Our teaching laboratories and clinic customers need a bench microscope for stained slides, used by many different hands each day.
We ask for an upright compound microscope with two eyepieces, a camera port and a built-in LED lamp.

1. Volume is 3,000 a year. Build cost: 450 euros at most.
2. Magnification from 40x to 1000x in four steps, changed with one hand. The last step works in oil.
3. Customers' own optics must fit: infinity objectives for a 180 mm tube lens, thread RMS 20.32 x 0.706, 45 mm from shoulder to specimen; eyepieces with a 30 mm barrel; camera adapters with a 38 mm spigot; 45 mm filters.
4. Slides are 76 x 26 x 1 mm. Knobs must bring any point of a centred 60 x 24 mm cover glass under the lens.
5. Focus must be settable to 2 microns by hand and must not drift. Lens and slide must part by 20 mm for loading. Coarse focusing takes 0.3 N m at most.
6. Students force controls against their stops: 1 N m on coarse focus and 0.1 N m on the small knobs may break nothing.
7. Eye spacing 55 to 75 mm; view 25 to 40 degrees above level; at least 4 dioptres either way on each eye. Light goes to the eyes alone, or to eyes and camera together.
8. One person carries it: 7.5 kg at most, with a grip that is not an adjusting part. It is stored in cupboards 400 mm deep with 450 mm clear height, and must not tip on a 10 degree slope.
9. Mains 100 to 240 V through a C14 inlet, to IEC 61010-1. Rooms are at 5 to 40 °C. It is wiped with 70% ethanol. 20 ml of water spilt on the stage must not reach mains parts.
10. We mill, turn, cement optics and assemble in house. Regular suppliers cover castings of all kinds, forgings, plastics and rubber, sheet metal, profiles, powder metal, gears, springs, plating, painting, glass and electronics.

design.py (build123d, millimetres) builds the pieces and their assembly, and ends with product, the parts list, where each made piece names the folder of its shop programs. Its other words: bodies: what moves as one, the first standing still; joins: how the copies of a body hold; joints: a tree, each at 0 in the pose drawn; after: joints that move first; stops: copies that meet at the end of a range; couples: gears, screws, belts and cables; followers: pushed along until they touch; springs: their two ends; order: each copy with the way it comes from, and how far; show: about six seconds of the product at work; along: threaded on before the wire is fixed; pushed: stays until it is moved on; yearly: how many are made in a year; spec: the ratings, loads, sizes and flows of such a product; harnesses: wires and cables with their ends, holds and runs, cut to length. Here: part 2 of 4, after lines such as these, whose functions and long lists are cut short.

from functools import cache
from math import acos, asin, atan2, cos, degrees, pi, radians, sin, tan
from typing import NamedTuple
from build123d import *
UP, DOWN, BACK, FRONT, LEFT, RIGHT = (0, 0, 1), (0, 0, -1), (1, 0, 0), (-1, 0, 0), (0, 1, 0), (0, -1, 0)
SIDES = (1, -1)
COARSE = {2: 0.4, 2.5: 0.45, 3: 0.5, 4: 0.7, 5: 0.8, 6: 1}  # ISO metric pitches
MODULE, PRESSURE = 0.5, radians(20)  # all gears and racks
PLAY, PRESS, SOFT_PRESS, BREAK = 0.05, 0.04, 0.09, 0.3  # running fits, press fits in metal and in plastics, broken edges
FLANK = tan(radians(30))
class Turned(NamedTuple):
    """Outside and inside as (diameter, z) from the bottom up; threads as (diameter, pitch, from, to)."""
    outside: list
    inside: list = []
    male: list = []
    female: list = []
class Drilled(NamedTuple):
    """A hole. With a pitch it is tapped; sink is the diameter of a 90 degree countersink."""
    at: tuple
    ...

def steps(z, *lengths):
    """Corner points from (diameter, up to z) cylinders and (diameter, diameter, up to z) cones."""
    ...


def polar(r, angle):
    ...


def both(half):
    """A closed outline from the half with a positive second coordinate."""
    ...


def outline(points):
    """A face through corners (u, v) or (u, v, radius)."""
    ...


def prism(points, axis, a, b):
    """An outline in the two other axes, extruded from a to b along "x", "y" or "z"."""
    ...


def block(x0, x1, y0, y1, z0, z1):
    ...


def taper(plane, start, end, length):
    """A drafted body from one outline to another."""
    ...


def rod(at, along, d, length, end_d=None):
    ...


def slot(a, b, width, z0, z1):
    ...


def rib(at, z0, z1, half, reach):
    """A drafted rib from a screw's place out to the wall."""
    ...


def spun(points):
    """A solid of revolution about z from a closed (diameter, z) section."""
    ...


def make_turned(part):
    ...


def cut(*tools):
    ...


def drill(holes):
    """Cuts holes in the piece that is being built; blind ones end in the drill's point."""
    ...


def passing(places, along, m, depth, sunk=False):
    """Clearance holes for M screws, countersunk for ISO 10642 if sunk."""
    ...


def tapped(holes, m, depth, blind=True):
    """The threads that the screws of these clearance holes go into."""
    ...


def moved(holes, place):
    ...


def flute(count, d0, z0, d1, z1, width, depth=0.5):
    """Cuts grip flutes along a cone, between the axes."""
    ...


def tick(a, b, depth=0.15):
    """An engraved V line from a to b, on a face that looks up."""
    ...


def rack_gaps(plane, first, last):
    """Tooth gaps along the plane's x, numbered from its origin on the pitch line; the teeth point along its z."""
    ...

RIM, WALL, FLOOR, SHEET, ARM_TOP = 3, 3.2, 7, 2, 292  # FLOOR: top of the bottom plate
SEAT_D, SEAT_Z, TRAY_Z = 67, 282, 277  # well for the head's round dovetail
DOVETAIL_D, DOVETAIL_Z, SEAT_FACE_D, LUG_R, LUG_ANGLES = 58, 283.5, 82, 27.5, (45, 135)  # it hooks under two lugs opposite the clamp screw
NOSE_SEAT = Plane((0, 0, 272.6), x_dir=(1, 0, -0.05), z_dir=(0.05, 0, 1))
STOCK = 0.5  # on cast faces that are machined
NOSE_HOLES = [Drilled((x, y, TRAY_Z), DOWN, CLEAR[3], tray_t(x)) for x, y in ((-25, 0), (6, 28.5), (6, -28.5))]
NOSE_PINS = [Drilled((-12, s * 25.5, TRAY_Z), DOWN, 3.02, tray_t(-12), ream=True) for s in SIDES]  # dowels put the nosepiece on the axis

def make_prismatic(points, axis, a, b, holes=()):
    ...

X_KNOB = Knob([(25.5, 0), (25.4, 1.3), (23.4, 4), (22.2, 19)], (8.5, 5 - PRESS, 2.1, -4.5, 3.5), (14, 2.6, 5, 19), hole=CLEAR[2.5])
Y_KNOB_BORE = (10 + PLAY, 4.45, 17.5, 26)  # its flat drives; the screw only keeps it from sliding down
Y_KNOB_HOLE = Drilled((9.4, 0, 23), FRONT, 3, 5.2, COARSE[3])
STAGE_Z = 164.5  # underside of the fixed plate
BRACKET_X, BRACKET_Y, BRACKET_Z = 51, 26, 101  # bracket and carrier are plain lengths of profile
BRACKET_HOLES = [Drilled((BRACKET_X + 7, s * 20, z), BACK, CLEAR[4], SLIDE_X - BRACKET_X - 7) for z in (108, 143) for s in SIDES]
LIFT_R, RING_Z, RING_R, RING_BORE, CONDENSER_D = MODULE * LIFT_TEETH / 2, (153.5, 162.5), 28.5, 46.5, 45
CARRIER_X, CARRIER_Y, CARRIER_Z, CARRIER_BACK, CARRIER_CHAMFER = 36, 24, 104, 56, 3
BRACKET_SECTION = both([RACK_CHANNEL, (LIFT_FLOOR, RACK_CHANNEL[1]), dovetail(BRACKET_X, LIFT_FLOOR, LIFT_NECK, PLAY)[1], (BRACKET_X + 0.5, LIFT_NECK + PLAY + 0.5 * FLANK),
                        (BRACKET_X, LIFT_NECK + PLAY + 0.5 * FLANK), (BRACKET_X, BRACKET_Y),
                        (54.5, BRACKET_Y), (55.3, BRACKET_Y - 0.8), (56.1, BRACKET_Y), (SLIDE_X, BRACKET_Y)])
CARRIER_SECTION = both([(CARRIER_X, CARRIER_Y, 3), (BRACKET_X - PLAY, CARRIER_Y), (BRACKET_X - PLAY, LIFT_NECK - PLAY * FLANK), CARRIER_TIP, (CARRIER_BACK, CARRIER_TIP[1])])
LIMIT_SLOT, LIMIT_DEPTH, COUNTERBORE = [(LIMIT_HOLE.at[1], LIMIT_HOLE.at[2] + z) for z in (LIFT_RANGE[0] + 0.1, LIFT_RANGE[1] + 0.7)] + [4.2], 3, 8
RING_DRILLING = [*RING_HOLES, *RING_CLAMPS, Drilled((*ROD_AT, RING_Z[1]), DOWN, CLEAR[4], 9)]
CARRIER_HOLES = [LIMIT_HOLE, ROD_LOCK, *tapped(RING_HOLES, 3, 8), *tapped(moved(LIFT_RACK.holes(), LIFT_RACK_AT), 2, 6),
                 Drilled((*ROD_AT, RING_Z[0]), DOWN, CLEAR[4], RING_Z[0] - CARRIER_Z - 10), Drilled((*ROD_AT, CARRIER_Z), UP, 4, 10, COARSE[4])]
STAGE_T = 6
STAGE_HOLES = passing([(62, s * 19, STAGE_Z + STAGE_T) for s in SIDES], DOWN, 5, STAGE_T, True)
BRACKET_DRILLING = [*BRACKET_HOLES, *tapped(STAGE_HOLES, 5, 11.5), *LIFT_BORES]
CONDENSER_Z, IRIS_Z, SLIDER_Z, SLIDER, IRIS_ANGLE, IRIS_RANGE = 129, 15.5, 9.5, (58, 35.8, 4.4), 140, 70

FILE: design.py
CONDENSER_BASE = Turned(steps(0, (56, IRIS_Z), (63, 18.5), (51.3, 19.4), (52, 22.7)), steps(0, (42, IRIS_Z), (46, 22.7)), [(52, 0.5, 19.4, 22.7)])
# Abbe condenser: a top lens of more than a half sphere, R 7, over an open cone that passes NA 1.25
LOWER_LENS_Z, TOP_LENS_Z = 36, 49.5
CONDENSER_TOP = Turned(steps(18.5, (63, 24.5), (CONDENSER_D, 33.5), (40, 28.5, 40.7), (28.5, 19.5, 50), (19.5, 18, TOP_LENS_Z + 2)),
                       steps(18.5, (52, 22.1), (52.4, 23.1), (30.1, LOWER_LENS_Z + 2), (28, 14.6, 48.5), (14.6, TOP_LENS_Z), (16.1, TOP_LENS_Z + 2)), female=[(52, 0.5, 18.5, 22.1)])
COLLAR_LOCK = Drilled((*polar(31.5, -125), 21), (*polar(-1, -125), 0), 2, 5.5, COARSE[2])
SLIDER_PLUNGER = Drilled((28, 0, SLIDER_Z + SLIDER[2] / 2), FRONT, 4, 7, COARSE[4])  # its ball centres the slider in a notch
SLIDER_TAB, SLIDER_NOTCH, SLIDER_BALL, PLUNGER_L = (8, 38), 0.6, 2.5, 9
SLIDER_BALL_X = SLIDER[1] / 2 - SLIDER_NOTCH + SLIDER_BALL / 2 / cos(radians(30))
LEVER_Z, LEVER_W = 17.2, 4
LEVER_GAP = degrees(asin(LEVER_W / 46))
IRIS_NOTCH = [polar(r, IRIS_ANGLE + a) for r, a in ((0, 0), (45, -LEVER_GAP), (45, IRIS_RANGE / 2), (45, IRIS_RANGE + LEVER_GAP))]


def make_bracket():
    with BuildPart() as bracket:
        add(prism(BRACKET_SECTION, "z", BRACKET_Z, STAGE_Z))
        cut(Plane.YZ.offset(BRACKET_X) * slot(*LIMIT_SLOT, 0, LIMIT_DEPTH), *(rod(h.at, FRONT, COUNTERBORE, 9) for h in BRACKET_HOLES))
        drill(BRACKET_DRILLING)
    return bracket.part


def make_condenser_slide():
    with BuildPart() as slide:
        add(prism(CARRIER_SECTION, "z", CARRIER_Z, RING_Z[0]))
        for s in SIDES:
            cut(prism([(s * (CARRIER_Y - CARRIER_CHAMFER), CARRIER_Z), (s * CARRIER_Y, CARRIER_Z), (s * CARRIER_Y, CARRIER_Z + CARRIER_CHAMFER)], "x", CARRIER_X, CARRIER_BACK))
        drill(CARRIER_HOLES)
    return slide.part


def ring_outline():
    with BuildSketch() as ring:
        Circle(RING_R)
        add(outline(both([(0, CARRIER_Y), (BRACKET_X - 0.5, CARRIER_Y, 2)])))
        fillet([v for v in ring.vertices() if 10 < v.X < 20], 8)
    return ring.face()


def make_condenser_ring():
    with BuildPart() as ring:
        with BuildSketch(Plane.XY.offset(RING_Z[0])):
            add(ring_outline())
            Circle(RING_BORE / 2, mode=Mode.SUBTRACT)
        extrude(amount=RING_Z[1] - RING_Z[0])
        drill(RING_DRILLING)
    return ring.part


def slider_section(play=0.0):
    x, z = SLIDER[1] / 2 + play, SLIDER_Z + SLIDER[2] + play
    return [(-x, SLIDER_Z, 2.1), (x, SLIDER_Z, 2.1), (x, z, 2.1), (-x, z, 2.1)]


def make_condenser_base():
    with BuildPart() as base:
        add(make_turned(CONDENSER_BASE))
        cut(prism(IRIS_NOTCH, "z", LEVER_Z, 25))
        cut(prism(slider_section(0.2), "y", -30, 30))
        drill([SLIDER_PLUNGER])
    return base.part


def make_slider():
    with BuildPart() as slider:
        add(prism(slider_section(), "y", -30, 30) & rod((0, 0, 0), UP, SLIDER[0], 20))
        half, end = SLIDER_TAB  # it is drawn out to the left by a tab
        add([block(-half, half, 20, end, SLIDER_Z, SLIDER_Z + SLIDER[2]), block(-half, half, end - 2.5, end, SLIDER_Z - 0.7, SLIDER_Z + SLIDER[2] + 0.7)])
        root = SLIDER[1] / 2 - SLIDER_NOTCH
        cut(prism([(root, 0), (root + 2 * FLANK, -2), (root + 2 * FLANK, 2)], "z", 0, 20))
        Hole(13.5)
    return slider.part


# ---- Mechanical stage
STAGE_TOP, STAGE_X, STAGE_Y, PLATE_Z, STAGE_NECK = 181.5, (-53, 79), 70, STAGE_Z + 1, 43.5
WAY_Z, X_RANGE, Y_RANGE = STAGE_Z + STAGE_T + PLAY, (-68, 8), (-38, 12)
DRIVE, DRIVE_TEETH = (48, -60), 28
DRIVE_R = MODULE * DRIVE_TEETH / 2
way_y = lambda z: STAGE_NECK + (z - PLATE_Z) * FLANK
FIXED_SECTION = [(y, z) for z, y in both([(STAGE_Z, way_y(STAGE_Z)), (WAY_Z - 0.5, way_y(WAY_Z - 0.5)), (STAGE_Z + STAGE_T, way_y(WAY_Z - 0.5))])]
Y_WAY = [(y, z) for z, y in both([(PLATE_Z - 1, way_y(PLATE_Z + 0.5) + PLAY), (PLATE_Z + 0.5, way_y(PLATE_Z + 0.5) + PLAY), (WAY_Z, way_y(WAY_Z) + PLAY)])]
LEDGE_X, LEDGE_Z = 82.5, 177.5  # the rear edge of the top stands out
Y_OUTLINE = both([(STAGE_X[0], STAGE_Y, 6), (LEDGE_X, STAGE_Y, 1)])
STAGE_OPENING, CONDENSER_HOLE = ((-10, 0), (36, 0), 34), 46
X_NECK, X_FOOT, X_Z, X_ENDS, X_GAPS = (57, 69), (DRIVE[0] + DRIVE_R - MODULE, 72), (173.5, 177), (-70, 58), (-6, 46)
HOLDER_Z, HOLDER_T = STAGE_TOP + 0.2, 1  # its top passes under the 100x in focus
X_SECTION = [(X_FOOT[0], X_Z[0]), (X_FOOT[1], X_Z[0]), (X_FOOT[1], X_Z[1]), (X_NECK[1], X_Z[1]), (X_NECK[1], HOLDER_Z), (X_NECK[0], HOLDER_Z), (X_NECK[0], X_Z[1]), (X_FOOT[0], X_Z[1])]
X_SLOT = (X_FOOT[0] - 0.4, X_FOOT[1] + 0.4, X_Z[0] - PLAY, X_Z[1] + PLAY)
X_STOP = Drilled((59.5, -21, WAY_Z), UP, 3, X_SLOT[2] - WAY_Z, COARSE[3])
Y_STOP = Drilled((0, 32, STAGE_Z), UP, 3, STAGE_T, COARSE[3])
STOP_W, STOP_DEPTH = 3.2, 2.5
X_STOP_SLOT = [(X_STOP.at[0], X_STOP.at[1] - t + s * 0.1) for t, s in zip(X_RANGE, (-1, 1))]
Y_STOP_SLOT = [(Y_STOP.at[0] - t + s * 0.1, Y_STOP.at[1]) for t, s in zip(Y_RANGE, (-1, 1))]
THUMB_HOLES = passing([(65, y, HOLDER_Z + HOLDER_T) for y in (-4, 49)], DOWN, 3, HOLDER_T)
CARRIAGE_END = Drilled((62.5, X_ENDS[0], 178), LEFT, 3, 7, COARSE[3], True)
CARRIAGE_HOLES = [*tapped(THUMB_HOLES, 3, HOLDER_Z - X_Z[0], False), CARRIAGE_END]
Y_RACK_X, Y_RACK_BACK, Y_RACK_Z, Y_GAPS = (4.8, 65), -33.5, STAGE_Z - 4, (-27, 10)
Y_RACK_HOLES = passing([(x, -38.5, Y_RACK_Z) for x in (14, 56)], UP, 3, 4, True)
VERNIER_X, VERNIER_Y, VERNIER_FOOT = (-21, -9), -STAGE_Y - 4.3, 46
VERNIER_SECTION = [(VERNIER_Y + y, z) for y, z in ((0, Y_RACK_Z), (0, STAGE_TOP), (4, STAGE_TOP), (4, STAGE_Z), (VERNIER_FOOT, STAGE_Z), (VERNIER_FOOT, Y_RACK_Z))]
VERNIER_HOLES = passing([(sum(VERNIER_X) / 2, y, Y_RACK_Z) for y in (-32.5, -40)], UP, 3, 4, True)
FIXED_HOLES = [*STAGE_HOLES, Y_STOP, *tapped(Y_RACK_HOLES + VERNIER_HOLES, 3, STAGE_T, False)]
Y_TICKS = [((x, -STAGE_Y), (x, -STAGE_Y + (5 if x % 5 == 0 else 3))) for x in range(-35, 26)]
HOLDER_BACK, X_INDEX = 70, 18  # the X scale lies behind the holder, whose rear edge carries its vernier
X_TICKS = [((HOLDER_BACK, y), (HOLDER_BACK + (5 if y % 5 == 0 else 3), y)) for y in range(X_INDEX + X_RANGE[0], X_INDEX + X_RANGE[1] + 10)]
VERNIER_TICKS = [((x, -STAGE_Y - 0.3), (x, -STAGE_Y - 3.3)) for x in (VERNIER_X[0] + 1.5 + 0.9 * k for k in range(11))]
BLOCK_X, BLOCK_Y, BLOCK_Z, BLOCK_FLOOR, BLOCK_STEP = (31, 66), (-STAGE_Y, -52), 155.5, Y_RACK_Z - 0.2, -55.5
BLOCK_OUTLINE = [(x, y, 1.5) for x, y in ((BLOCK_X[0], BLOCK_Y[0]), (BLOCK_X[1], BLOCK_Y[0]), (BLOCK_X[1], BLOCK_Y[1]), (BLOCK_X[0], BLOCK_Y[1]))]
BLOCK_HOLES = passing([(x, -63, BLOCK_Z) for x in (35, 61.5)], UP, 3, PLATE_Z - BLOCK_Z, True)
BLOCK_BORE, PINION_ROOM = Drilled((*DRIVE, BLOCK_Z), UP, 10, BLOCK_FLOOR - BLOCK_Z, ream=True), 16.5
X_SHAFT_Z, PILOT_D, PILOT_TOP, X_KNOB_Z, Y_KNOB_Z = 110.5, 5.1, 180, 114, 119
# Spring plungers take up the play of both ways and give them their drag
X_PLUNGERS = [Drilled((STAGE_X[1], y, sum(X_Z) / 2), FRONT, 3, STAGE_X[1] - X_SLOT[1], COARSE[3]) for y in (-56, -36, -16)]
Y_PLUNGERS = [Drilled((x, STAGE_Y, PLATE_Z + 3), RIGHT, 4, STAGE_Y - STAGE_NECK - 1, COARSE[4]) for x in (5, 55)]
Y_PLATE_HOLES = [X_STOP, *tapped(BLOCK_HOLES, 3, 4.8), *X_PLUNGERS, *Y_PLUNGERS]
Y_SHAFT = Turned(steps(Y_KNOB_Z + 12, (10 - PLAY, BLOCK_FLOOR), (2 * (DRIVE_R + MODULE), STAGE_Z)), steps(Y_KNOB_Z + 12, (5 + PLAY, STAGE_Z)))
Y_FLAT = (Y_KNOB_BORE[1] - PLAY, Y_KNOB_Z + 12, Y_KNOB_Z + Y_KNOB_BORE[3])
Y_DIMPLE = Drilled((Y_FLAT[0], 0, Y_KNOB_Z + Y_KNOB_HOLE.at[2]), FRONT, 2.3, 0.4, blind=True, sink=3)
X_PINION = Turned(steps(STAGE_Z + 0.1, (9, X_Z[0] + 0.1), (2 * (DRIVE_R + MODULE), X_Z[1] - 0.1)), steps(STAGE_Z + 0.1, (4.97, X_Z[1] - 0.1)))
X_SHAFT, X_FLAT = Turned(steps(X_SHAFT_Z, (5, PILOT_TOP - 0.4))), (X_KNOB.hub[2], X_SHAFT_Z, X_SHAFT_Z + 8)
X_END = Drilled((0, 0, X_SHAFT_Z), UP, 2.5, 5.5, COARSE[2.5], True)


def engrave(ticks, z, depth=0.15):
    cut(*(tick((*a, z), (*b, z), depth) for a, b in ticks))


def make_fixed_plate():
    with BuildPart() as plate:
        add(prism(FIXED_SECTION, "x", *STAGE_X))
        cut(rod((0, 0, STAGE_Z), UP, CONDENSER_HOLE, STAGE_T))
        drill(FIXED_HOLES)
    return plate.part


def make_y_plate():
    with BuildPart() as plate:
        add(prism(Y_OUTLINE, "z", PLATE_Z, STAGE_TOP))
        cut(prism(Y_WAY, "x", -60, 90), block(STAGE_X[1], LEDGE_X, -80, 80, PLATE_Z, LEDGE_Z))
        cut(slot(*STAGE_OPENING, PLATE_Z, STAGE_TOP))
        cut(block(*X_SLOT[:2], -80, 80, *X_SLOT[2:]), block(X_NECK[0] - PLAY, X_NECK[1] + PLAY, -80, 80, X_Z[0], STAGE_TOP))
        cut(rod((*DRIVE, PLATE_Z), UP, PINION_ROOM, X_SLOT[3] - PLATE_Z), rod((*DRIVE, PLATE_Z), UP, PILOT_D, PILOT_TOP - PLATE_Z))
        cut(slot(*Y_STOP_SLOT, STOP_W, WAY_Z, WAY_Z + STOP_DEPTH))
        drill(Y_PLATE_HOLES)
        engrave(Y_TICKS + X_TICKS, STAGE_TOP)
    return plate.part


def make_x_carriage():  # its rack is cut in it
    with BuildPart() as carriage:
        add(prism(X_SECTION, "y", *X_ENDS))
        cut(slot(*X_STOP_SLOT, STOP_W, X_Z[0], X_Z[0] + STOP_DEPTH))
        drill(CARRIAGE_HOLES)
        cut(*rack_gaps(Plane((DRIVE[0] + DRIVE_R, DRIVE[1], X_Z[0]), x_dir=LEFT, z_dir=FRONT), *X_GAPS))
    return carriage.part


def make_y_rack():
    with BuildPart() as rack:
        add(block(*Y_RACK_X, DRIVE[1] + DRIVE_R - MODULE, Y_RACK_BACK, Y_RACK_Z, STAGE_Z))
        drill(Y_RACK_HOLES)
        cut(*rack_gaps(Plane((DRIVE[0], DRIVE[1] + DRIVE_R, Y_RACK_Z), x_dir=BACK, z_dir=RIGHT), *Y_GAPS))
    return rack.part


def make_vernier():
    with BuildPart() as vernier:
        add(make_prismatic(VERNIER_SECTION, "x", *VERNIER_X, VERNIER_HOLES))
        engrave(VERNIER_TICKS, STAGE_TOP)
    return vernier.part


def make_knob_block():
    with BuildPart() as piece:
        add(prism(BLOCK_OUTLINE, "z", BLOCK_Z, PLATE_Z))
        cut(block(0, 70, BLOCK_STEP, 0, BLOCK_FLOOR, PLATE_Z), rod((*DRIVE, BLOCK_FLOOR), UP, PINION_ROOM, 6))
        drill([*BLOCK_HOLES, BLOCK_BORE])
    return piece.part


# ---- Slide holder: its corner takes a 76 x 26 x 1 slide. The arm's z runs from the holder's top
# The hub stands low and far back, outside the swing of the objectives.
PIVOT, ARM_RANGE, PEG_R, HUB_D, HUB_H, HUB_ROOF, PIVOT_L = (62, 91), 18, 8.5, 15.6, 5, 1, 4
SLIDE_CORNER, CORNER_RELIEF = (38, -7), 2.5
HOLDER_OUTLINE = [(11, -19, 3), (HOLDER_BACK, -19, 2), (HOLDER_BACK, 104, 5), (53, 104, 5), (53, 74, 4), (SLIDE_CORNER[0], 59, 2), SLIDE_CORNER, (11, SLIDE_CORNER[1], 2)]
HOLDER_TICKS = [*(((SLIDE_CORNER[0], y), (SLIDE_CORNER[0] + (5 if y % 5 == 0 else 3), y)) for y in range(-4, 46)),
                *(((HOLDER_BACK - 3, X_INDEX + 0.9 * k), (HOLDER_BACK, X_INDEX + 0.9 * k)) for k in range(11))]
SPRING_R, SPRING_WIRE, SPRING_TURNS, SPRING_PITCH, SPRING_BEND, SPRING_LEG, SPRING_Z = 5.2, 0.9, 2.5, 1, 1.5, 0.2, 0.75
PIVOT_HOLE = Drilled((*PIVOT, HOLDER_Z + HOLDER_T), DOWN, 3.1, HOLDER_T)
SPRING_HOLE = Drilled((PIVOT[0] + SPRING_BEND, PIVOT[1] - SPRING_R, HOLDER_Z + HOLDER_T), DOWN, 1.3, HOLDER_T)
# Opened by 10 degrees, the finger's straight stretch meets the slide's corner at 45 degrees and pushes it against both edges.
FINGER = [(0, 5), (-41, -10, 35), (-55.5, -33.5, 20), (-74, -45.5, 2), (-70, -50, 2), (-50.6, -37.7, 20), (-35.6, -16.4, 30), (0, -5)]
FINGER_SIDE = [(5, PLAY), (5, 2), (-9, 2), (-24, PLAY), (-80, PLAY), (-80, 0.1 - HOLDER_T), (-14, 0.1 - HOLDER_T), (-14, PLAY)]  # it passes under the 100x in focus
LEVER_ANGLE, LEVER_RISE, LEVER_AT = 120, 20, (12.5, 3.8)
LEVER_WAY = Vector(*polar(cos(radians(LEVER_RISE)), LEVER_ANGLE), sin(radians(LEVER_RISE)))
LEVER_HOLE = Drilled((*polar(LEVER_AT[0], LEVER_ANGLE), LEVER_AT[1]), tuple(-LEVER_WAY), 2.5, 5, COARSE[2.5], True)
ARM_HOLES = [LEVER_HOLE, Drilled((SPRING_BEND, SPRING_R, HUB_H), DOWN, 1.3, 2), Drilled((0, 0, PIVOT_L), DOWN, 4.03, PIVOT_L, ream=True)]
PIVOT_HEAD, HEAD_ROOM = (6.5, 1.2), 6.8
ARM_LEVER = Turned(steps(-4.3, (2.5, -0.9), (1.9, 0), *(s for k in range(4) for s in ((4.5, 2 * k + 1.2), (3.7, 2 * k + 2))), (4.5, 11.5)), male=[(2.5, 0.45, -4.3, -0.9)])


def arc_slot(radius, start, end, width):
    return Face(Edge.make_circle(radius, start_angle=start, end_angle=end).offset_2d(width / 2))


def holder_face():
    with BuildSketch() as face:
        add(outline(HOLDER_OUTLINE))
        add(Pos(PIVOT) * arc_slot(PEG_R, LEVER_ANGLE - ARM_RANGE + 1.7, LEVER_ANGLE - 1.7, 3), mode=Mode.SUBTRACT)  # stops the arm's peg
        with Locations(SLIDE_CORNER):
            Circle(CORNER_RELIEF / 2, mode=Mode.SUBTRACT)
    return face.face()


def make_holder():
    with BuildPart() as holder:
        extrude(Pos(0, 0, HOLDER_Z) * holder_face(), amount=HOLDER_T, dir=UP)
        drill([*THUMB_HOLES, PIVOT_HOLE, SPRING_HOLE])
        cut(*(block(a[0], b[0], a[1] - 0.08, a[1] + 0.08, HOLDER_Z + HOLDER_T - 0.3, 190) for a, b in HOLDER_TICKS))
    return holder.part


def arm_casting():
    with BuildPart() as arm:
        add(prism(FINGER, "z", -5, 5) & prism(FINGER_SIDE, "y", -60, 20))
        add(spun([(0, PLAY), (HUB_D, PLAY), (HUB_D - 0.6, HUB_H, 0.8), (0, HUB_H)]))
        add(rod((*polar(PEG_R, LEVER_ANGLE), PLAY), DOWN, 2.5, 0.9))
        (r, z), lean = LEVER_AT, tan(radians(LEVER_RISE))
        lug = [(6.5, PLAY), (r + (z - PLAY) * lean, PLAY), (r - 2.2 * lean, z + 2.2), (6.5, HUB_H - 0.8)]
        add((prism(lug, "y", -3, 3) & prism([(-2.7, 0), (2.7, 0), (2.3, 7), (-2.3, 7)], "x", 0, 20)).rotate(Axis.Z, LEVER_ANGLE))
        cut(spun([(2 * SPRING_R + g, z) for g, z in ((-1.7, 0), (1.7, 0), (1.4, HUB_H - HUB_ROOF), (-1.4, HUB_H - HUB_ROOF))]))
    return arm.part


def make_holder_arm():
    with BuildPart() as arm:
        add(arm_casting())
        cut(rod((0, 0, PIVOT_L), UP, HEAD_ROOM, HUB_H))
        drill(ARM_HOLES)
    return arm.part


def make_arm_spring():
    """A torsion spring whose ends stand in the holder and in the hub."""
    coil = Edge.make_helix(SPRING_PITCH, SPRING_PITCH * SPRING_TURNS, SPRING_R, (0, 0, SPRING_Z), lefthand=True).rotate(Axis.Z, -90)
    with BuildLine() as path:
        add([coil.trim(k / 10, (k + 1) / 10) for k in range(10)])
        for end, way in ((0, -1), (1, 1)):
            ahead = (coil % end) * way
            aside = (Vector(0, 0, way) - ahead * ahead.Z * way).normalized()
            bend = TangentArc(coil @ end, coil @ end + (ahead + aside) * SPRING_BEND, tangent=ahead)
            Line(bend @ 1, bend @ 1 + aside * SPRING_LEG)
    wire = path.wire()
    return Solid.sweep(Wire.make_circle(SPRING_WIRE / 2, Plane(wire @ 0, z_dir=wire % 0)), wire)


# ---- Nosepiece. Its z is the turret's axis, from the turret's top face; the objectives are RMS, 20.32 x 0.706
TILT, SEAT_R, SLIDE_T, PARFOCAL, RMS = 20, 22.5, 1, 45, (20.32, 0.706)
APEX, TURRET_DROP = SEAT_R / sin(radians(TILT)), 45
NOSEPIECE = Pos(0, 0, STAGE_TOP + SLIDE_T + PARFOCAL + APEX) * Rot(0, -TILT, 0) * Pos(0, 0, -TURRET_DROP)
OBJECTIVE_SEATS = [Rot(0, 0, 90 * k) * Pos(0, 0, TURRET_DROP) * Rot(0, TILT, 0) * Pos(0, 0, -APEX) for k in range(4)]
RMS_DEPTH, SPOT_D, CORE_DEPTH, LIGHT_D, NOSE_GAP = 6, 25, 7.5, 13.5, 0.5
# The turret runs on two ball bearings 688, which a wave spring under the stud's head preloads while retaining compound sets round the stud
BEARING, BEARING_Z, STUD_L = (8, 16, 5), (-5, -18), 20
INNER_RING, BEARING_SEAT = 10.6, BEARING[1] - 0.01
TRACK, TRACK_T = (51.2, 74), 2.8  # the click: a ball in the four V-grooves of a hardened ring
TURRET = Turned(steps(-22.8, (19, 80, -11.7), (80, -TRACK_T), (TRACK[0] - 0.2, 0)),
                steps(-22.8, (17, BEARING_Z[1]), (BEARING_SEAT, BEARING_Z[1] + BEARING[2]), (14, BEARING_Z[0]), (BEARING_SEAT, 0)))
BALL_R, BALL_D, BALL_ANGLE, BALL_LEAN, NOTCH_DEPTH, DETENT_L = 33, 5, 135, 10, 1.2, 12
BALL_Z, BALL_SEAT = BALL_D / 2 / cos(radians(30)) - NOTCH_DEPTH, 1.74
DETENT = Rot(0, 0, BALL_ANGLE) * Pos(BALL_R, 0, BALL_Z) * Rot(BALL_LEAN, 0, 0)  # the hole leans, so that the spring wedges the ball's play out
DETENT_HOLE, = moved([Drilled((0, 0, -1.5), UP, BALL_D + 0.03, DETENT_L + 1.5, blind=True, ream=True)], DETENT)
DETENT_CORE = (*polar(BALL_R, BALL_ANGLE - 1), NOSE_GAP)  # the hole is cast small, then drilled and reamed
TRACK_HOLES = passing([(*polar(29, BALL_ANGLE + 20 + 90 * k), 0) for k in range(4)], DOWN, 2, TRACK_T, True)
TRACK_THREADS = tapped(TRACK_HOLES, 2, 4)
NOSE_FIXINGS = moved([*tapped(NOSE_HOLES, 3, 7.5), *(Drilled((*h.at[:2], TRAY_Z - h.depth), DOWN, 2.98, 5, blind=True, ream=True) for h in NOSE_PINS)], NOSEPIECE.inverse())
NOSE_DRILLING = [Drilled((0, 0, 0), UP, 6, 12, COARSE[6]), DETENT_HOLE, *NOSE_FIXINGS, *moved([Drilled((0, 0, 235), UP, 15, 28)], NOSEPIECE.inverse())]
NOSE_RIM = NOSEPIECE.inverse() * NOSE_SEAT.location
GRIP = [(84.6, -11), (84, -1.5), (78.1, -1.5), (78.3, -11)]  # stretched over the turret
GRIP_RIBS = 24


def nose_casting(stock=0.0):
    with BuildPart() as body:
        add(spun([(0, -stock), (INNER_RING - 0.2, -stock), (INNER_RING - 0.2, NOSE_GAP), (77, NOSE_GAP), (78.6, NOSE_GAP + 0.8), (73.6, 48), (0, 48)]))
        cut(spun([(0, 3.5), (70, 3.5, 1.5), (71.6, 48), (0, 48)]))
        add(rod((0, 0, 3), UP, 11.5, 8.5, 10.7))
        add(rib(polar(BALL_R, BALL_ANGLE - 2), 3, 17, (4.8, 4.4), 36.5))
        for h in NOSE_FIXINGS:
            add(rib((h.at[0] - 1.2, h.at[1]), 3, 48, (3.6, 2.7), 36.5))
        cut(NOSE_RIM * block(-90, 90, -90, 90, stock, 60), rod((0, 0, 2), UP, 3.8, 10, 4.6), rod(DETENT_CORE, UP, 3.3, 11, 2.7))
    return body.part


def make_nosepiece_body():
    with BuildPart() as body:
        add(nose_casting())
        drill(NOSE_DRILLING)
    return body.part


def make_turret():
    with BuildPart() as turret:
        add(make_turned(TURRET))
        for seat in OBJECTIVE_SEATS:
            cut(seat * spun([(0, -6), (SPOT_D, -6), (SPOT_D, 0), (RMS[0], 0), (RMS[0], RMS_DEPTH), (RMS[0] - RMS[1], RMS_DEPTH), (RMS[0] - RMS[1], CORE_DEPTH), (LIGHT_D, CORE_DEPTH), (LIGHT_D, 26), (0, 26)]))
        drill(TRACK_THREADS)
    return turret.part


def track_face():
    with BuildSketch() as face:
        Circle(TRACK[1] / 2)
        Circle(TRACK[0] / 2, mode=Mode.SUBTRACT)
    return face.face()


def make_detent_ring():
    with BuildPart() as ring:
        extrude(track_face(), amount=TRACK_T, dir=DOWN)
        notch = prism([(0, -NOTCH_DEPTH), (2 / FLANK, 2 - NOTCH_DEPTH), (-2 / FLANK, 2 - NOTCH_DEPTH)], "x", 20, 40)
        cut(*(notch.rotate(Axis.Z, BALL_ANGLE + 90 * k) for k in range(4)))
        drill(TRACK_HOLES)
    return ring.part


def make_grip():
    with BuildPart() as grip:
        add(spun(GRIP))
        flute(GRIP_RIBS, 84.6, -12, 84, -0.5, 6, 0.9)
    return grip.part


# ---- Objectives, from the shoulder
STOP_RING_Z = -3.5
BARREL = Turned(steps(-33, (22, -1.5), (23.4, 0), (19.2, 1.1), (RMS[0], 4.5)), steps(-33, (13, -31), (16, STOP_RING_Z - 1.5), (17, 4.5)), [(*RMS, 1.1, 4.5)], [(17, 0.5, STOP_RING_Z - 0.5, 4.5)])
SLEEVE = Turned(steps(-35, (21, 24, -33.5), (24, -1.5)), steps(-35, (14, -33), (22.05, -1.5)))
STOP_RING = Turned(steps(STOP_RING_Z, (17, -0.3)), steps(STOP_RING_Z, (11, -0.3)), [(17, 0.5, STOP_RING_Z, -0.3)])
RING_KEYS = [Drilled((s * 6.9, 0, -0.3), DOWN, 1.3, 1.8, blind=True) for s in SIDES]  # for a pin spanner
SPRUNG, NOSE_TRAVEL, SPRING_SEAT = ("40x", "100x"), 2, -16


class Lens(NamedTuple):
    """Its bore in the cell, the z of its seat, and its sizes as make_lens takes them."""
    bore: float
    z: float
    edge: float
    below: float
    above: float
    cap: float


# At n = 1.517 they have f 45, 18, 4.5 and 1.8, are parfocal, and pass NA 0.10, 0.25, 0.65 and 1.25. Cemented groups are drawn as one glass
OBJECTIVES = {
    "4x": {"Front": Lens(9, -37, 3, 0, -0.45, 7.6), "Rear": Lens(11, -10.1, 4, 0.1, 0.62, 10)},
    "10x": {"Front": Lens(7, -38.5, 2.5, 0, 0.8, 6.4), "Rear": Lens(11, -10, 4, 0.1, 0.36, 10)},
    "40x": {"Front": Lens(5, -44.4, 0.5, 0, 1.95, 4.2), "Second": Lens(7, -42.2, 1.5, -0.3, 1.2, 6.4), "Rear": Lens(8, -34.2, 3, 0.1, 0.44, 7)},
    "100x": {"Front": Lens(5, -44.7, 0.3, 0, 0.9, 1.8), "Second": Lens(5, -44.4, 1, -1, 1.3, 4), "Third": Lens(7, -42, 1.5, 0, 1.1, 6.4), "Rear": Lens(8, -38.5, 5, 0.85, -0.51, 7)},
}
lens_names = lambda name: [f"{place} lens {name}" for place in OBJECTIVES[name]]


def cell(name):
    """The bore widens from lens to lens, so that each step seats one."""
    lenses, top = list(OBJECTIVES[name].values()), STOP_RING_Z - NOSE_TRAVEL * (name in SPRUNG)
    front, last, bores = lenses[0], lenses[-1], []
    for a, b in zip(lenses, lenses[1:]):
        bores += [(a.bore, b.z)] * (b.bore > a.bore) if b.z - a.z < 10 else [(a.bore, a.z + 7), (b.cap, b.z)]
    tip = front.bore + 1.5
    rear = [(16 - PLAY, SPRING_SEAT), (12.9, top)] if name in SPRUNG else [(16 - PLAY, top)]
    bores += [(last.bore, last.z + last.edge + 1), (10, top)] if name in SPRUNG else [(last.bore, top)]
    return Turned(steps(front.z, (tip, 12.9, front.z + (12.9 - tip) / 2.5), (12.9, -31), *rear), steps(front.z, *bores))


def make_element(name, place):
    bore, z, *sizes = OBJECTIVES[name][place]
    return Pos(0, 0, z) * make_lens(bore - 0.03, *sizes)


# ---- Head. BINOCULAR: z along the hinge toward the eyes, from where the beam turns; x down the front
INCLINE, HEAD_Z, HEAD_TOP, HEAD_WALL, HEAD_FLOOR, FACE = 30, 293, 343, 2.5, 3, 35.5
BINOCULAR = Plane((0, 0, 315), x_dir=(-sin(radians(INCLINE)), 0, -cos(radians(INCLINE))), z_dir=(-cos(radians(INCLINE)), 0, sin(radians(INCLINE)))).location
HEAD_BACK, HEAD_Y, HEAD_FRONT, HEAD_CORNER, HEAD_SHOULDER, NECK_D = 53, 35, (-47, 25), -20, 311, 46
PORT_THREAD, PORT_PITCH, PORT_Z, PORT_DEPTH = 36, 1.5, 347, 10  # the neck stands above the roof, so that its thread is whole all round
HEAD_HOLES = passing([(x, s * y, HEAD_Z) for x, y in ((45, 28), (-33, 22.5)) for s in SIDES], UP, 3, HEAD_FLOOR, True)
DOVETAIL_HOLES = passing([(*polar(20, a), HEAD_Z + HEAD_FLOOR) for a in (70, 180, 290)], DOWN, 3, HEAD_FLOOR, True)
ROD_X, ROD_Z, ROD_STROKE, CARRIAGE_X = 13, 324, 20, 22
# Prisms of 30, 60 and 90 degrees. The beam enters the base, is sent back down by the long leg, is totally reflected by the base,
# and leaves square to the short leg, along the hinge. A wedge cemented on the long leg carries each, and lets the camera's share go straight on.
PRISM_RISE, PRISM_W, PRISM_BEAM = 5, 18, 8
PRISM_Z, PRISM_APEX = BINOCULAR.position.Z + PRISM_RISE, PRISM_RISE / FLANK
PRISM_BASE = 2 * (PRISM_APEX + PRISM_BEAM)
PRISM_TOP = (PRISM_APEX - PRISM_BASE * cos(radians(INCLINE)) ** 2, PRISM_Z + PRISM_BASE * sin(radians(2 * INCLINE)) / 2)
INCLINING_PRISM = [(PRISM_APEX, PRISM_Z), PRISM_TOP, (PRISM_APEX - PRISM_BASE, PRISM_Z)]
PRISM_WEDGE = [(PRISM_APEX, PRISM_Z), (PRISM_APEX, PRISM_TOP[1]), PRISM_TOP]
CARRIAGE_PINS = [Drilled((CARRIAGE_X, y, HEAD_Z + HEAD_FLOOR), DOWN, 3, HEAD_FLOOR, COARSE[3]) for y in (-4, 4)]
EYE_ARM, EYE_SPACING, SPACING_RANGE, SWING_R, FOLD_R = 39, 64, (55, 75), 21, 11.2
droop = lambda spacing: degrees(acos(spacing / 2 / EYE_ARM))
SWING = droop(SPACING_RANGE[1]) - droop(EYE_SPACING), droop(SPACING_RANGE[0]) - droop(EYE_SPACING)
HINGE_D, HINGE_THREAD, TUBE_THREAD = 18, (17, 0.75), (24, 0.75)
SWING_PIN = Drilled((*polar(SWING_R, 90 - droop(EYE_SPACING)), FACE), DOWN, 2.98, 4, ream=True)
HEAD_DRILLING = [*tapped(HEAD_HOLES, 3, 6), *moved([Drilled((0, 0, FACE), DOWN, HINGE_D, 4, ream=True), SWING_PIN], BINOCULAR), Drilled((ROD_X, -HEAD_Y + 1, ROD_Z), LEFT, 7, 3, ream=True)]
LIP = DOVETAIL_Z - ARM_TOP
DOVETAIL = Turned(steps(LIP - 1, (DOVETAIL_D, LIP), (DOVETAIL_D, DOVETAIL_D - 4, LIP + 2 / FLANK), (DOVETAIL_D - 4, -STOCK), (72, HEAD_Z - ARM_TOP)),
                  steps(LIP - 1, (20, -7), (24.1, HEAD_Z - ARM_TOP)))
TIP_ROOMS = [Drilled((*h.at[:2], HEAD_Z), DOWN, 4, 1.5, blind=True) for h in CARRIAGE_PINS]
DOVETAIL_DRILLING = moved([*tapped(DOVETAIL_HOLES, 3, 10.5, False), *TIP_ROOMS], Pos(0, 0, -ARM_TOP))
PRISM_CARRIAGE = [(PRISM_APEX, HEAD_Z + HEAD_FLOOR), (CARRIAGE_X + 7, HEAD_Z + HEAD_FLOOR), (CARRIAGE_X + 7, 299.5), (16, 299.5, 1), (16, 329), (PRISM_APEX, 329)]
CARRIAGE_Y = (-ROD_STROKE / 2, 1.5 * ROD_STROKE)
CARRIAGE_SLOT = [(CARRIAGE_X, CARRIAGE_PINS[0].at[1] + 0.05), (CARRIAGE_X, CARRIAGE_PINS[1].at[1] + ROD_STROKE - 0.05), 4.1]
ROD_HOLE = Drilled((ROD_X, CARRIAGE_Y[0], ROD_Z), LEFT, 3, 6, COARSE[3], True)
SPLITTER_ROD = Turned(steps(-5, (3, -0.9), (2.3, 0), (4 - PLAY, 31), (2.3, 31.9), (3, 35.2)), male=[(3, 0.5, -5, -0.9), (3, 0.5, 31.9, 35.2)])
ROD_KNOB, ROD_KNOB_HOLE = Turned(steps(0, (5.5, 2), (5.5, 9, 4.5), (14, 8))), Drilled((0, 0, 0), UP, 3, 5, COARSE[3], True)
ROD_BUSH = Turned(steps(-3.5, (7 + PRESS, 0), (11, 8, 3)), steps(-3.5, (4.5, 3)))  # the rod floats in it: only the floor guides the carriage
CAMERA_TUBE = Turned(steps(-8.5, (PORT_THREAD, -2.3), (PORT_THREAD - 2, 0), (NECK_D, 50, 2), (50, 43)), steps(-8.5, (30, 3), (38, 43)),
                     [(PORT_THREAD, PORT_PITCH, -8.5, -2.3)])  # 38 mm port for a C-mount adapter
PORT_SCREW = Drilled((0, -25, 39), LEFT, 4, 6, COARSE[4])
PORT_CAP = [(0, 2), (50, 2, 0.6), (50, 0), (37.9, 0), (37.7, -8), (33.9, -8), (33.6, 0), (0, 0)]


def head_plan(less):
    """The head's outline, set in by so much."""
    (x, y), r = HEAD_FRONT, max(3.5 - less, 1)
    return both([(x + less, y - 0.7 * less, r), (HEAD_CORNER + 0.2 * less, HEAD_Y - less, r), (HEAD_BACK - less, HEAD_Y - less, r)])


def head_body(less=0.0, face=0.0, low=HEAD_Z):
    """The wedge of the head, less a wall; the inclined face moves back by face."""
    with BuildPart() as body:
        add(taper(Plane.XY.offset(HEAD_Z - 10), head_plan(less - 0.3), head_plan(less + 1.8), 70))
        add(prism([(-60, low), (60, low), (60, HEAD_SHOULDER - 4.5 - 1.2 * less), (3 - 0.3 * less, HEAD_TOP - less, 12), (-60, HEAD_TOP - less)], "y", -40, 40), mode=Mode.INTERSECT)
        if not less:
            fillet([e for e in body.edges() if e.center().Z > HEAD_SHOULDER - 1 and abs(e.tangent_at(0.5).Z) < 0.9 and e.length < 59 + 30 * (abs(e.center().Y) > 30)], 1.5)
        cut(BINOCULAR * block(-60, 60, -60, 60, FACE - face, 90))
    return body.part


def head_casting(stock=0.0):
    with BuildPart() as head:
        add(head_body(face=-stock))
        add(rod((0, 0, 325), UP, NECK_D + 0.8, PORT_Z + stock - 325, NECK_D) - BINOCULAR * block(-60, 60, -60, 60, FACE + stock, 90))
        cut(head_body(HEAD_WALL, 4, HEAD_Z - 5), rod((0, 0, 320), UP, PORT_THREAD - 1.9, 28, PORT_THREAD - 2.9))
        for h in HEAD_HOLES:  # ribs for the floor's screws
            x, y, _ = h.at
            ends = [[(x - g, y - g * y / abs(y)), (x + g, y - g * y / abs(y)), (x + g, 1.5 * y), (x - g, 1.5 * y)] for g in (3, 4)]
            add(taper(Plane.XY.offset(HEAD_Z + HEAD_FLOOR), *ends, 45) & head_body(1.2, 2))
    return head.part


def make_head_housing():
    with BuildPart() as head:
        add(head_casting())
        cut(rod((0, 0, 325), UP, PORT_THREAD - PORT_PITCH, 25), rod((0, 0, PORT_Z), DOWN, PORT_THREAD, PORT_DEPTH))
        drill(HEAD_DRILLING)
    return head.part


FLOOR_HOLES, BEAM_D = [*HEAD_HOLES, *DOVETAIL_HOLES, *CARRIAGE_PINS], 20


def floor_face():
    with BuildSketch() as face:
        add(outline(head_plan(HEAD_WALL + 0.4)))
        Circle(BEAM_D / 2, mode=Mode.SUBTRACT)
    return face.face()


def make_head_floor():
    with BuildPart() as floor:
        extrude(Pos(0, 0, HEAD_Z) * floor_face(), amount=HEAD_FLOOR, dir=UP)
        drill(FLOOR_HOLES)
    return floor.part


def make_drilled(part, holes):
    with BuildPart() as piece:
        add(make_turned(part))
        drill(holes)
    return piece.part


def make_prism_carriage():
    with BuildPart() as carriage:
        add(make_prismatic(PRISM_CARRIAGE, "y", *CARRIAGE_Y, [ROD_HOLE]))
        cut(slot(*CARRIAGE_SLOT, HEAD_Z, 300))
    return carriage.part


# ---- Binocular. One form serves both sides: x from the hinge to the eyepiece, z from its open end
PLATE_T, HOUSING_L, KNUCKLE_L, KNUCKLE_R, EYE_R, FLAT_Y, STEP_X, HOUSING_DRAFT = 5, 52, 23.5, 14, 21, -18.5, 15.5, 0.7
KNUCKLE_WALL, END_WALL, HINGE_SPRING = 4, 4, 1
housing_l = lambda right: HOUSING_L if right else HOUSING_L - 0.8  # the left one swings clear of the head

RIGHT_HOUSING = BINOCULAR * Rot(0, 0, 90 - droop(EYE_SPACING)) * Pos(0, 0, FACE + PLATE_T)
LEFT_HOUSING = BINOCULAR * Rot(0, 0, droop(EYE_SPACING) - 90) * Pos(0, 0, FACE + PLATE_T + 2 * KNUCKLE_L) * Rot(180, 0, 0)
PLATE_SCREWS = passing([(25, s * 14.3, -PLATE_T) for s in SIDES], UP, 2, PLATE_T, True)
# A pocket in each plate lines its rhomb up. The front plate shifts 0.3 under its screws, with the left eyepiece, to collimate
RHOMB, POCKET, SHIFT_SINK = 17, 0.8, (4.5, 2.2)
SHIFT_SCREWS = [Drilled((*h.at[:2], SHIFT_SINK[1] - PLATE_T), UP, 2.6, PLATE_T - SHIFT_SINK[1]) for h in PLATE_SCREWS]
rhomb_pocket = lambda right: both([(x, (RHOMB + PLAY) / 2, 2) for x in ((-RHOMB / 2 - PLAY, 34) if right else (5, 50))])
COVER_AT = Pos(35, FLAT_Y, 0) * Rot(90 - degrees(HOUSING_DRAFT / HOUSING_L), 0, 0) * Pos(0, HOUSING_L / 2, 0)
PRISM_COVER, COVER_T = both([(-12.5, 25, 3), (12.5, 25, 3)]), 2
COVER_SCREWS = passing([(-4, s * 19, COVER_T) for s in SIDES], DOWN, 2, COVER_T, True)
FOLD_PIN = Drilled((-FOLD_R, 0, KNUCKLE_L), DOWN, 2.48, 4.5, blind=True, ream=True)
FOLD_ARC = [2 * (droop(EYE_SPACING) + a) + 0.75 * s for a, s in zip(SWING, SIDES)]
HINGE_BUSH = Turned(steps(-1.8, (21.6, 0), (HINGE_D - PLAY, 4.9), (HINGE_D - PLAY, HINGE_D - 0.25, 5), (15.9, 5.9), (HINGE_THREAD[0], 8.9)), steps(-1.8, (14.5, 8.9)), [(*HINGE_THREAD, 5.9, 8.9)])
BUSH_KEYS = [Drilled((s * 9, 0, -1.8), UP, 1.6, 1, blind=True) for s in SIDES]  # for a pin spanner
SCALE_DISC = [(0, 2), (25, 2, 0.5), (25, 0), (15.9, 0), (15.8, -3), (12.6, -3), (12.4, 0), (0, 0)]
EYE_TUBE = Turned(steps(-4, (24, -1.2), (22.9, 0), (35.5, 15), (35, 28), (34.4, 28.6), (35, 42)), steps(-4, (20.5, 18), (30, 42)), [(*TUBE_THREAD, -4, -1.2)])  # for 30 mm eyepieces
EYE_LOCK = Drilled((17.5, 0, 38), FRONT, 2, 2.5, COARSE[2])
# The dioptre ring runs on a square helix of three starts: a tick is 0.625 mm, one dioptre. It stops on the body at -5 and on the drag screw at +5
HELIX_D, HELIX_LEAD, HELIX_STARTS, HELIX_GROOVE, DIOPTRE_RANGE, DIOPTRE_Z, BAND_Z = (29.5, 31), 7.5, 3, 1.3, 150, (5, 12), 22
DIOPTRE_TRAVEL = HELIX_LEAD * DIOPTRE_RANGE / 360


class Grooves(NamedTuple):
    """From the diameter of a piece's land to that of their floor, between two heights; the first is at the height middle on +x."""
    land: float
    floor: float
    ends: tuple
    middle: float


BODY_GROOVES = Grooves(*HELIX_D, (3.2, BAND_Z - DIOPTRE_TRAVEL), 0)
RING_GROOVES = Grooves(HELIX_D[1] - 2 * PLAY, HELIX_D[0] - 4 * PLAY, DIOPTRE_Z, HELIX_LEAD / HELIX_STARTS / 2)
EYEPIECE = Turned(steps(-20, (30 - PLAY, 0), (39, 20), (39, 38, 21)), steps(-20, (20, -4), (26.05, 1.2), (31.4, BODY_GROOVES.ends[0]), (BODY_GROOVES.land, BODY_GROOVES.ends[1]), (36.4, 21)))
DIOPTRE = Turned(steps(DIOPTRE_Z[0], (RING_GROOVES.land, DIOPTRE_Z[1]), (27, BAND_Z), (36, 26), (33.5, 29), (29.5, 30.5), (31.5, 34)), steps(DIOPTRE_Z[0], (24.05, 31.5), (22, 32.5), (22, 24, 34)))
DRAG_HOLE = Drilled((-19.5, 0, DIOPTRE_Z[1] + DIOPTRE_TRAVEL + 1.5), BACK, 3, 5, COARSE[3])
EYEPIECE_HOLES = [DRAG_HOLE, Drilled((*polar(19.5, 105), 17.5), (*polar(-1, 105), 0), 1, 0.2, blind=True)]  # and the index dot
DIOPTRE_TICKS, DIOPTRE_TICK = 12, (1.5, 0.15)
EYE_SEATS = [BINOCULAR * Pos(*polar(EYE_ARM, s * (90 - droop(EYE_SPACING))), FACE + PLATE_T + HOUSING_L) for s in SIDES]


def teardrop(less=0.0):
    """The housings' outline: round at hinge and eyepiece, flat below."""
    lean, small, large, flat = 90 + degrees(asin((EYE_R - KNUCKLE_R) / EYE_ARM)), KNUCKLE_R - less, EYE_R - less, FLAT_Y + less
    eye = lambda angle: Vector(EYE_ARM, 0) + Vector(*polar(large, angle))
    corner, foot, start = eye(degrees(asin(flat / large))), Vector(21 + 0.3 * less, flat), polar(small, -52)
    return Wire([Edge.make_three_point_arc(polar(small, lean), (-small, 0), start), Edge.make_line(start, foot), Edge.make_line(foot, corner),
                 Edge.make_three_point_arc(corner, eye(0), eye(lean)), Edge.make_line(eye(lean), polar(small, lean))])


def housing_body(less=0.0, knuckle=KNUCKLE_L, end=HOUSING_L):
    with BuildPart() as body:
        add(Solid.make_loft([teardrop(less), Pos(0, 0, end) * teardrop(less + HOUSING_DRAFT * (1 + bool(less)) * end / HOUSING_L)], True))
        cut(prism([(-20, knuckle), (STEP_X + less, knuckle), (STEP_X + less + 0.7, 60), (-20, 60)], "y", -30, 30))
    return body.part


def housing_casting(right, stock=0.0):
    with BuildPart() as housing:
        add(housing_body(0, KNUCKLE_L + stock, housing_l(right) + stock))
        cut(housing_body(2.2, KNUCKLE_L - KNUCKLE_WALL, housing_l(right) - END_WALL))
        for h in PLATE_SCREWS:
            add(Pos(h.at[0], 0) * rib((0, h.at[1]), 0, HOUSING_L - 2, (2.2, 3), 22) & housing_body(1.2))
        if not right:  # the pin of the right housing runs here
            with BuildSketch(Plane.XY.offset(KNUCKLE_L - 2.3)):
                add(arc_slot(FOLD_R, *FOLD_ARC, 2.8))
            extrude(amount=2.3 + stock, mode=Mode.SUBTRACT)
    return housing.part


def housing_holes(right):
    access = [Drilled((0, 0, 0), DOWN, 12, 3), *tapped(COVER_SCREWS, 2, 3, False)]
    hinge = Drilled((0, 0, KNUCKLE_L), DOWN, HINGE_THREAD[0], KNUCKLE_WALL, HINGE_THREAD[1]) if right else Drilled((0, 0, KNUCKLE_L), DOWN, HINGE_D, KNUCKLE_WALL, ream=True)
    return [hinge, *tapped(PLATE_SCREWS, 2, 6.5), *moved(access, COVER_AT), *[FOLD_PIN, Drilled((EYE_ARM, 0, HOUSING_L), DOWN, TUBE_THREAD[0], END_WALL, TUBE_THREAD[1])] * right]


def make_prism_housing(right):
    with BuildPart() as housing:
        add(housing_casting(right))
        drill(housing_holes(right))
    return housing.part


def plate_holes(right):
    thread = (0, *HINGE_THREAD) if right else (EYE_ARM, *TUBE_THREAD)
    return [*(PLATE_SCREWS if right else SHIFT_SCREWS), Drilled((thread[0], 0, -PLATE_T), UP, thread[1], PLATE_T, thread[2]), *[Drilled((0, 0, -PLATE_T), UP, 16, PLATE_T)] * (not right)]


def plate_face(right):
    with BuildSketch() as face:
        add(Face(teardrop()))
        if right:  # for the pin that limits the swing
            add(arc_slot(SWING_R, SWING[0] + 0.8, SWING[1] - 0.8, 3.6), mode=Mode.SUBTRACT)
    return face.face()


def make_end_plate(right):
    with BuildPart() as plate:
        extrude(plate_face(right), amount=PLATE_T, dir=DOWN)
        cut(prism(rhomb_pocket(right), "z", -POCKET, 0), *(rod(h.at, DOWN, *SHIFT_SINK) for h in SHIFT_SCREWS if not right))
        drill(plate_holes(right))
    return plate.part


def make_prism_cover():
    return make_prismatic(PRISM_COVER, "z", 0, COVER_T, COVER_SCREWS)


def make_scale_disc():
    with BuildPart() as disc:
        add(spun(SCALE_DISC))
        engrave([(polar(8.5, a), polar(12, a)) for a in range(140, 221, 20)], 2, 0.25)
    return disc.part


def helix(grooves):
    """What the lathe takes out between a helix's threads."""
    (z0, z1), pitch, half = grooves.ends, HELIX_LEAD / HELIX_STARTS, HELIX_GROOVE / 2
    air = grooves.land + (grooves.land - grooves.floor) / 2
    inner, outer = sorted((air / 2, grooves.floor / 2))
    face = Plane.XZ * outline([(inner, -half), (outer, -half), (outer, half), (inner, half)])
    turn = Solid.sweep(face, Wire([Edge.make_helix(HELIX_LEAD, HELIX_LEAD, inner)]), is_frenet=True)
    copies = [Pos(0, 0, grooves.middle + k * pitch) * turn for k in range(int((z0 - grooves.middle) / pitch) - HELIX_STARTS, int((z1 - grooves.middle) / pitch) + 2)]
    return [solid for copy in copies for solid in (copy & block(-20, 20, -20, 20, z0 - 1, z1 + 1) or Compound()).solids()]


def make_eyepiece_body():
    with BuildPart() as body:
        add(make_turned(EYEPIECE))
        for groove in helix(BODY_GROOVES):
            cut(groove)
        drill(EYEPIECE_HOLES)
    return body.part


def make_dioptre_ring():
    with BuildPart() as ring:
        add(make_turned(DIOPTRE))
        for groove in helix(RING_GROOVES):
            cut(groove)
        (d, z0), (_, z1) = DIOPTRE.outside[4:6]
        flute(DIOPTRE_TICKS, d, z0, d, z1, *DIOPTRE_TICK)
    return ring.part


def make_spun(points):
    with BuildPart() as piece:
        add(spun(points))
    return piece.part


# ---- Bought parts
def make_screw(kind, m, length):
    """"cap" ISO 4762, "pan" ISO 7045, "sunk" ISO 10642 or "set" ISO 4026; the shank points to -z."""
    head, top = {"cap": ([(m, 0), (1.5 * m + 1, 0), (1.5 * m + 1, m)], m), "pan": ([(m, 0), (1.9 * m, 0), (1.9 * m, 0.35 * m), (1.1 * m, 0.8 * m)], 0.8 * m),
                 "sunk": ([(m, -0.62 * m), (2.24 * m, 0)], 0), "set": ([(m, 0)], 0)}[kind]
    with BuildPart() as screw:
        add(spun([(0, -length), (0.77 * m, -length), (m, 0.12 * m - length), *head, (0, top)]))
        with BuildSketch(Plane.XY.offset(top)):
            RegularPolygon(m * (0.29 if kind == "set" else 0.4), 6)
        extrude(amount=-0.45 * m, mode=Mode.SUBTRACT)
    return screw.part


def make_shoulder_screw(d, length, m, thread, head_d, head_h):
    """z = 0 is the shoulder's end."""
    with BuildPart() as screw:
        add(make_turned(Turned(steps(-thread, (m, 0), (d, length), (head_d, length + head_h)))))
        with BuildSketch(Plane.XY.offset(length + head_h)):
            RegularPolygon(0.29 * d, 6)
        extrude(amount=-0.6 * head_h, mode=Mode.SUBTRACT)
    return screw.part


def make_plunger(m, length, out):
    """A threaded body from z = 0 up, with a round tip of 1.5 that stands out below it."""
    body = spun([(0, 0), (0.77 * m, 0), (m, 0.12 * m), (m, length), (0, length)])
    return make_joined(body, Pos(0, 0, 0.75 - out) * Solid.make_sphere(0.75), rod((0, 0, 0.75 - out), UP, 1.49, 2), less=[block(-0.25, 0.25, -m, m, length - 0.8, length)])


def make_plunger_body(m, length, ball):
    return make_joined(rod((0, 0, 0), UP, m, length), less=[rod((0, 0, 0), UP, ball + PLAY, length / 2), block(-0.3, 0.3, -m, m, length - 0.8, length)])


def make_ring(outer, bore, high, low=0.0):
    return make_spun([(bore, low), (outer, low), (outer, high), (bore, high)])


def make_nut(across, bore, high):
    with BuildPart() as nut:
        with BuildSketch():
            RegularPolygon(across / 2, 6, major_radius=False)
            Circle(bore / 2, mode=Mode.SUBTRACT)
        extrude(amount=high)
    return nut.part


def make_lens(d, edge, below, above, cap=None):
    """Its rim stands on z = 0; it bulges below and above (or is hollow, if negative), within the diameter cap."""
    r = (cap or d - 2.4) / 2
    with BuildPart() as lens:
        with BuildSketch(Plane.XZ):
            with BuildLine():
                for z, sag in ((0, -below), (edge, above)):
                    TangentArc((0, z + sag), (r, z), tangent=(1, 0)) if sag else Line((0, z), (r, z))
                Polyline((r, 0), (d / 2, 0), (d / 2, edge), (r, edge))
                Line((0, -below), (0, edge + above))
            make_face()
        revolve(axis=Axis.Z)
    return lens.part


def make_joined(*shapes, less=()):
    with BuildPart() as unit:
        add(list(shapes))
        if less:
            cut(*less)
    return unit.part


def make_inlet():  # IEC 60320 C14 with a fuse drawer; z = 0 is the panel's face
    barbs = [prism([(s * 13, -SHEET - 0.05), (s * 14.3, -SHEET - 0.05), (s * 13, -9)], "y", -5, 5) for s in SIDES]
    tabs = [block(x - 0.4, x + 0.4, y - 2.4, y + 2.4, -29, -22) for x, y in INLET_TABS]
    socket = prism([(-12.2, -3), (12.2, -3), (12.2, 8), (7, 13.3), (-7, 13.3), (-12.2, 8)], "z", -14.5, 3).cut(*(block(x - 1, x + 1, y - 2, y + 2, -15, -1) for x, y in ((-7, 3), (7, 3), (0, 7))))
    return make_joined(block(-15.3, 15.3, -17.4, 17.4, 0, 2.5), block(-13.65, 13.65, -15.75, 15.75, -22, 0), *barbs, *tabs, less=[socket, block(-12, 12, -13, -6, 2, 3)])


# Inside the switch, the rocker's post rocks a U-shaped contact blade, and a sprung plunger in the post snaps both over centre
ROCKER_TILT, POST_W, POST_HEAD_D, SWITCH_FLOOR = 10, 4, 5.2, -10  # rocker and blade tilt to either side of the middle
BLADE_TILT, BLADE_Z, BLADE_H, BLADE_W, BLADE_T, BEAD_D, CONTACT_R = 15, -8.5, 3.9, 4, 0.5, 0.8, 1
BLADE_X = (POST_HEAD_D + PLAY) / 2 + BLADE_T
SWITCH_SPRING = dict(wire=0.35, outer=2.3, active_coils=8, free_length=6.8, fitted_length=4.8)
TIP_R, TIP_SHANK = 1.2, 4  # the plunger runs in contact grease
POST_L = -BLADE_Z * sin(radians(BLADE_TILT)) / sin(radians(ROCKER_TILT + BLADE_TILT))
TIP_REACH = (-BLADE_Z * cos(radians(BLADE_TILT)) - BLADE_T - TIP_R) / cos(radians(ROCKER_TILT + BLADE_TILT))
POST_AT, BLADE_AT = Rot(0, ROCKER_TILT, 0), Pos(0, 0, BLADE_Z) * Rot(0, -BLADE_TILT, 0)
TIP_AT = POST_AT * Pos(0, 0, -TIP_REACH)
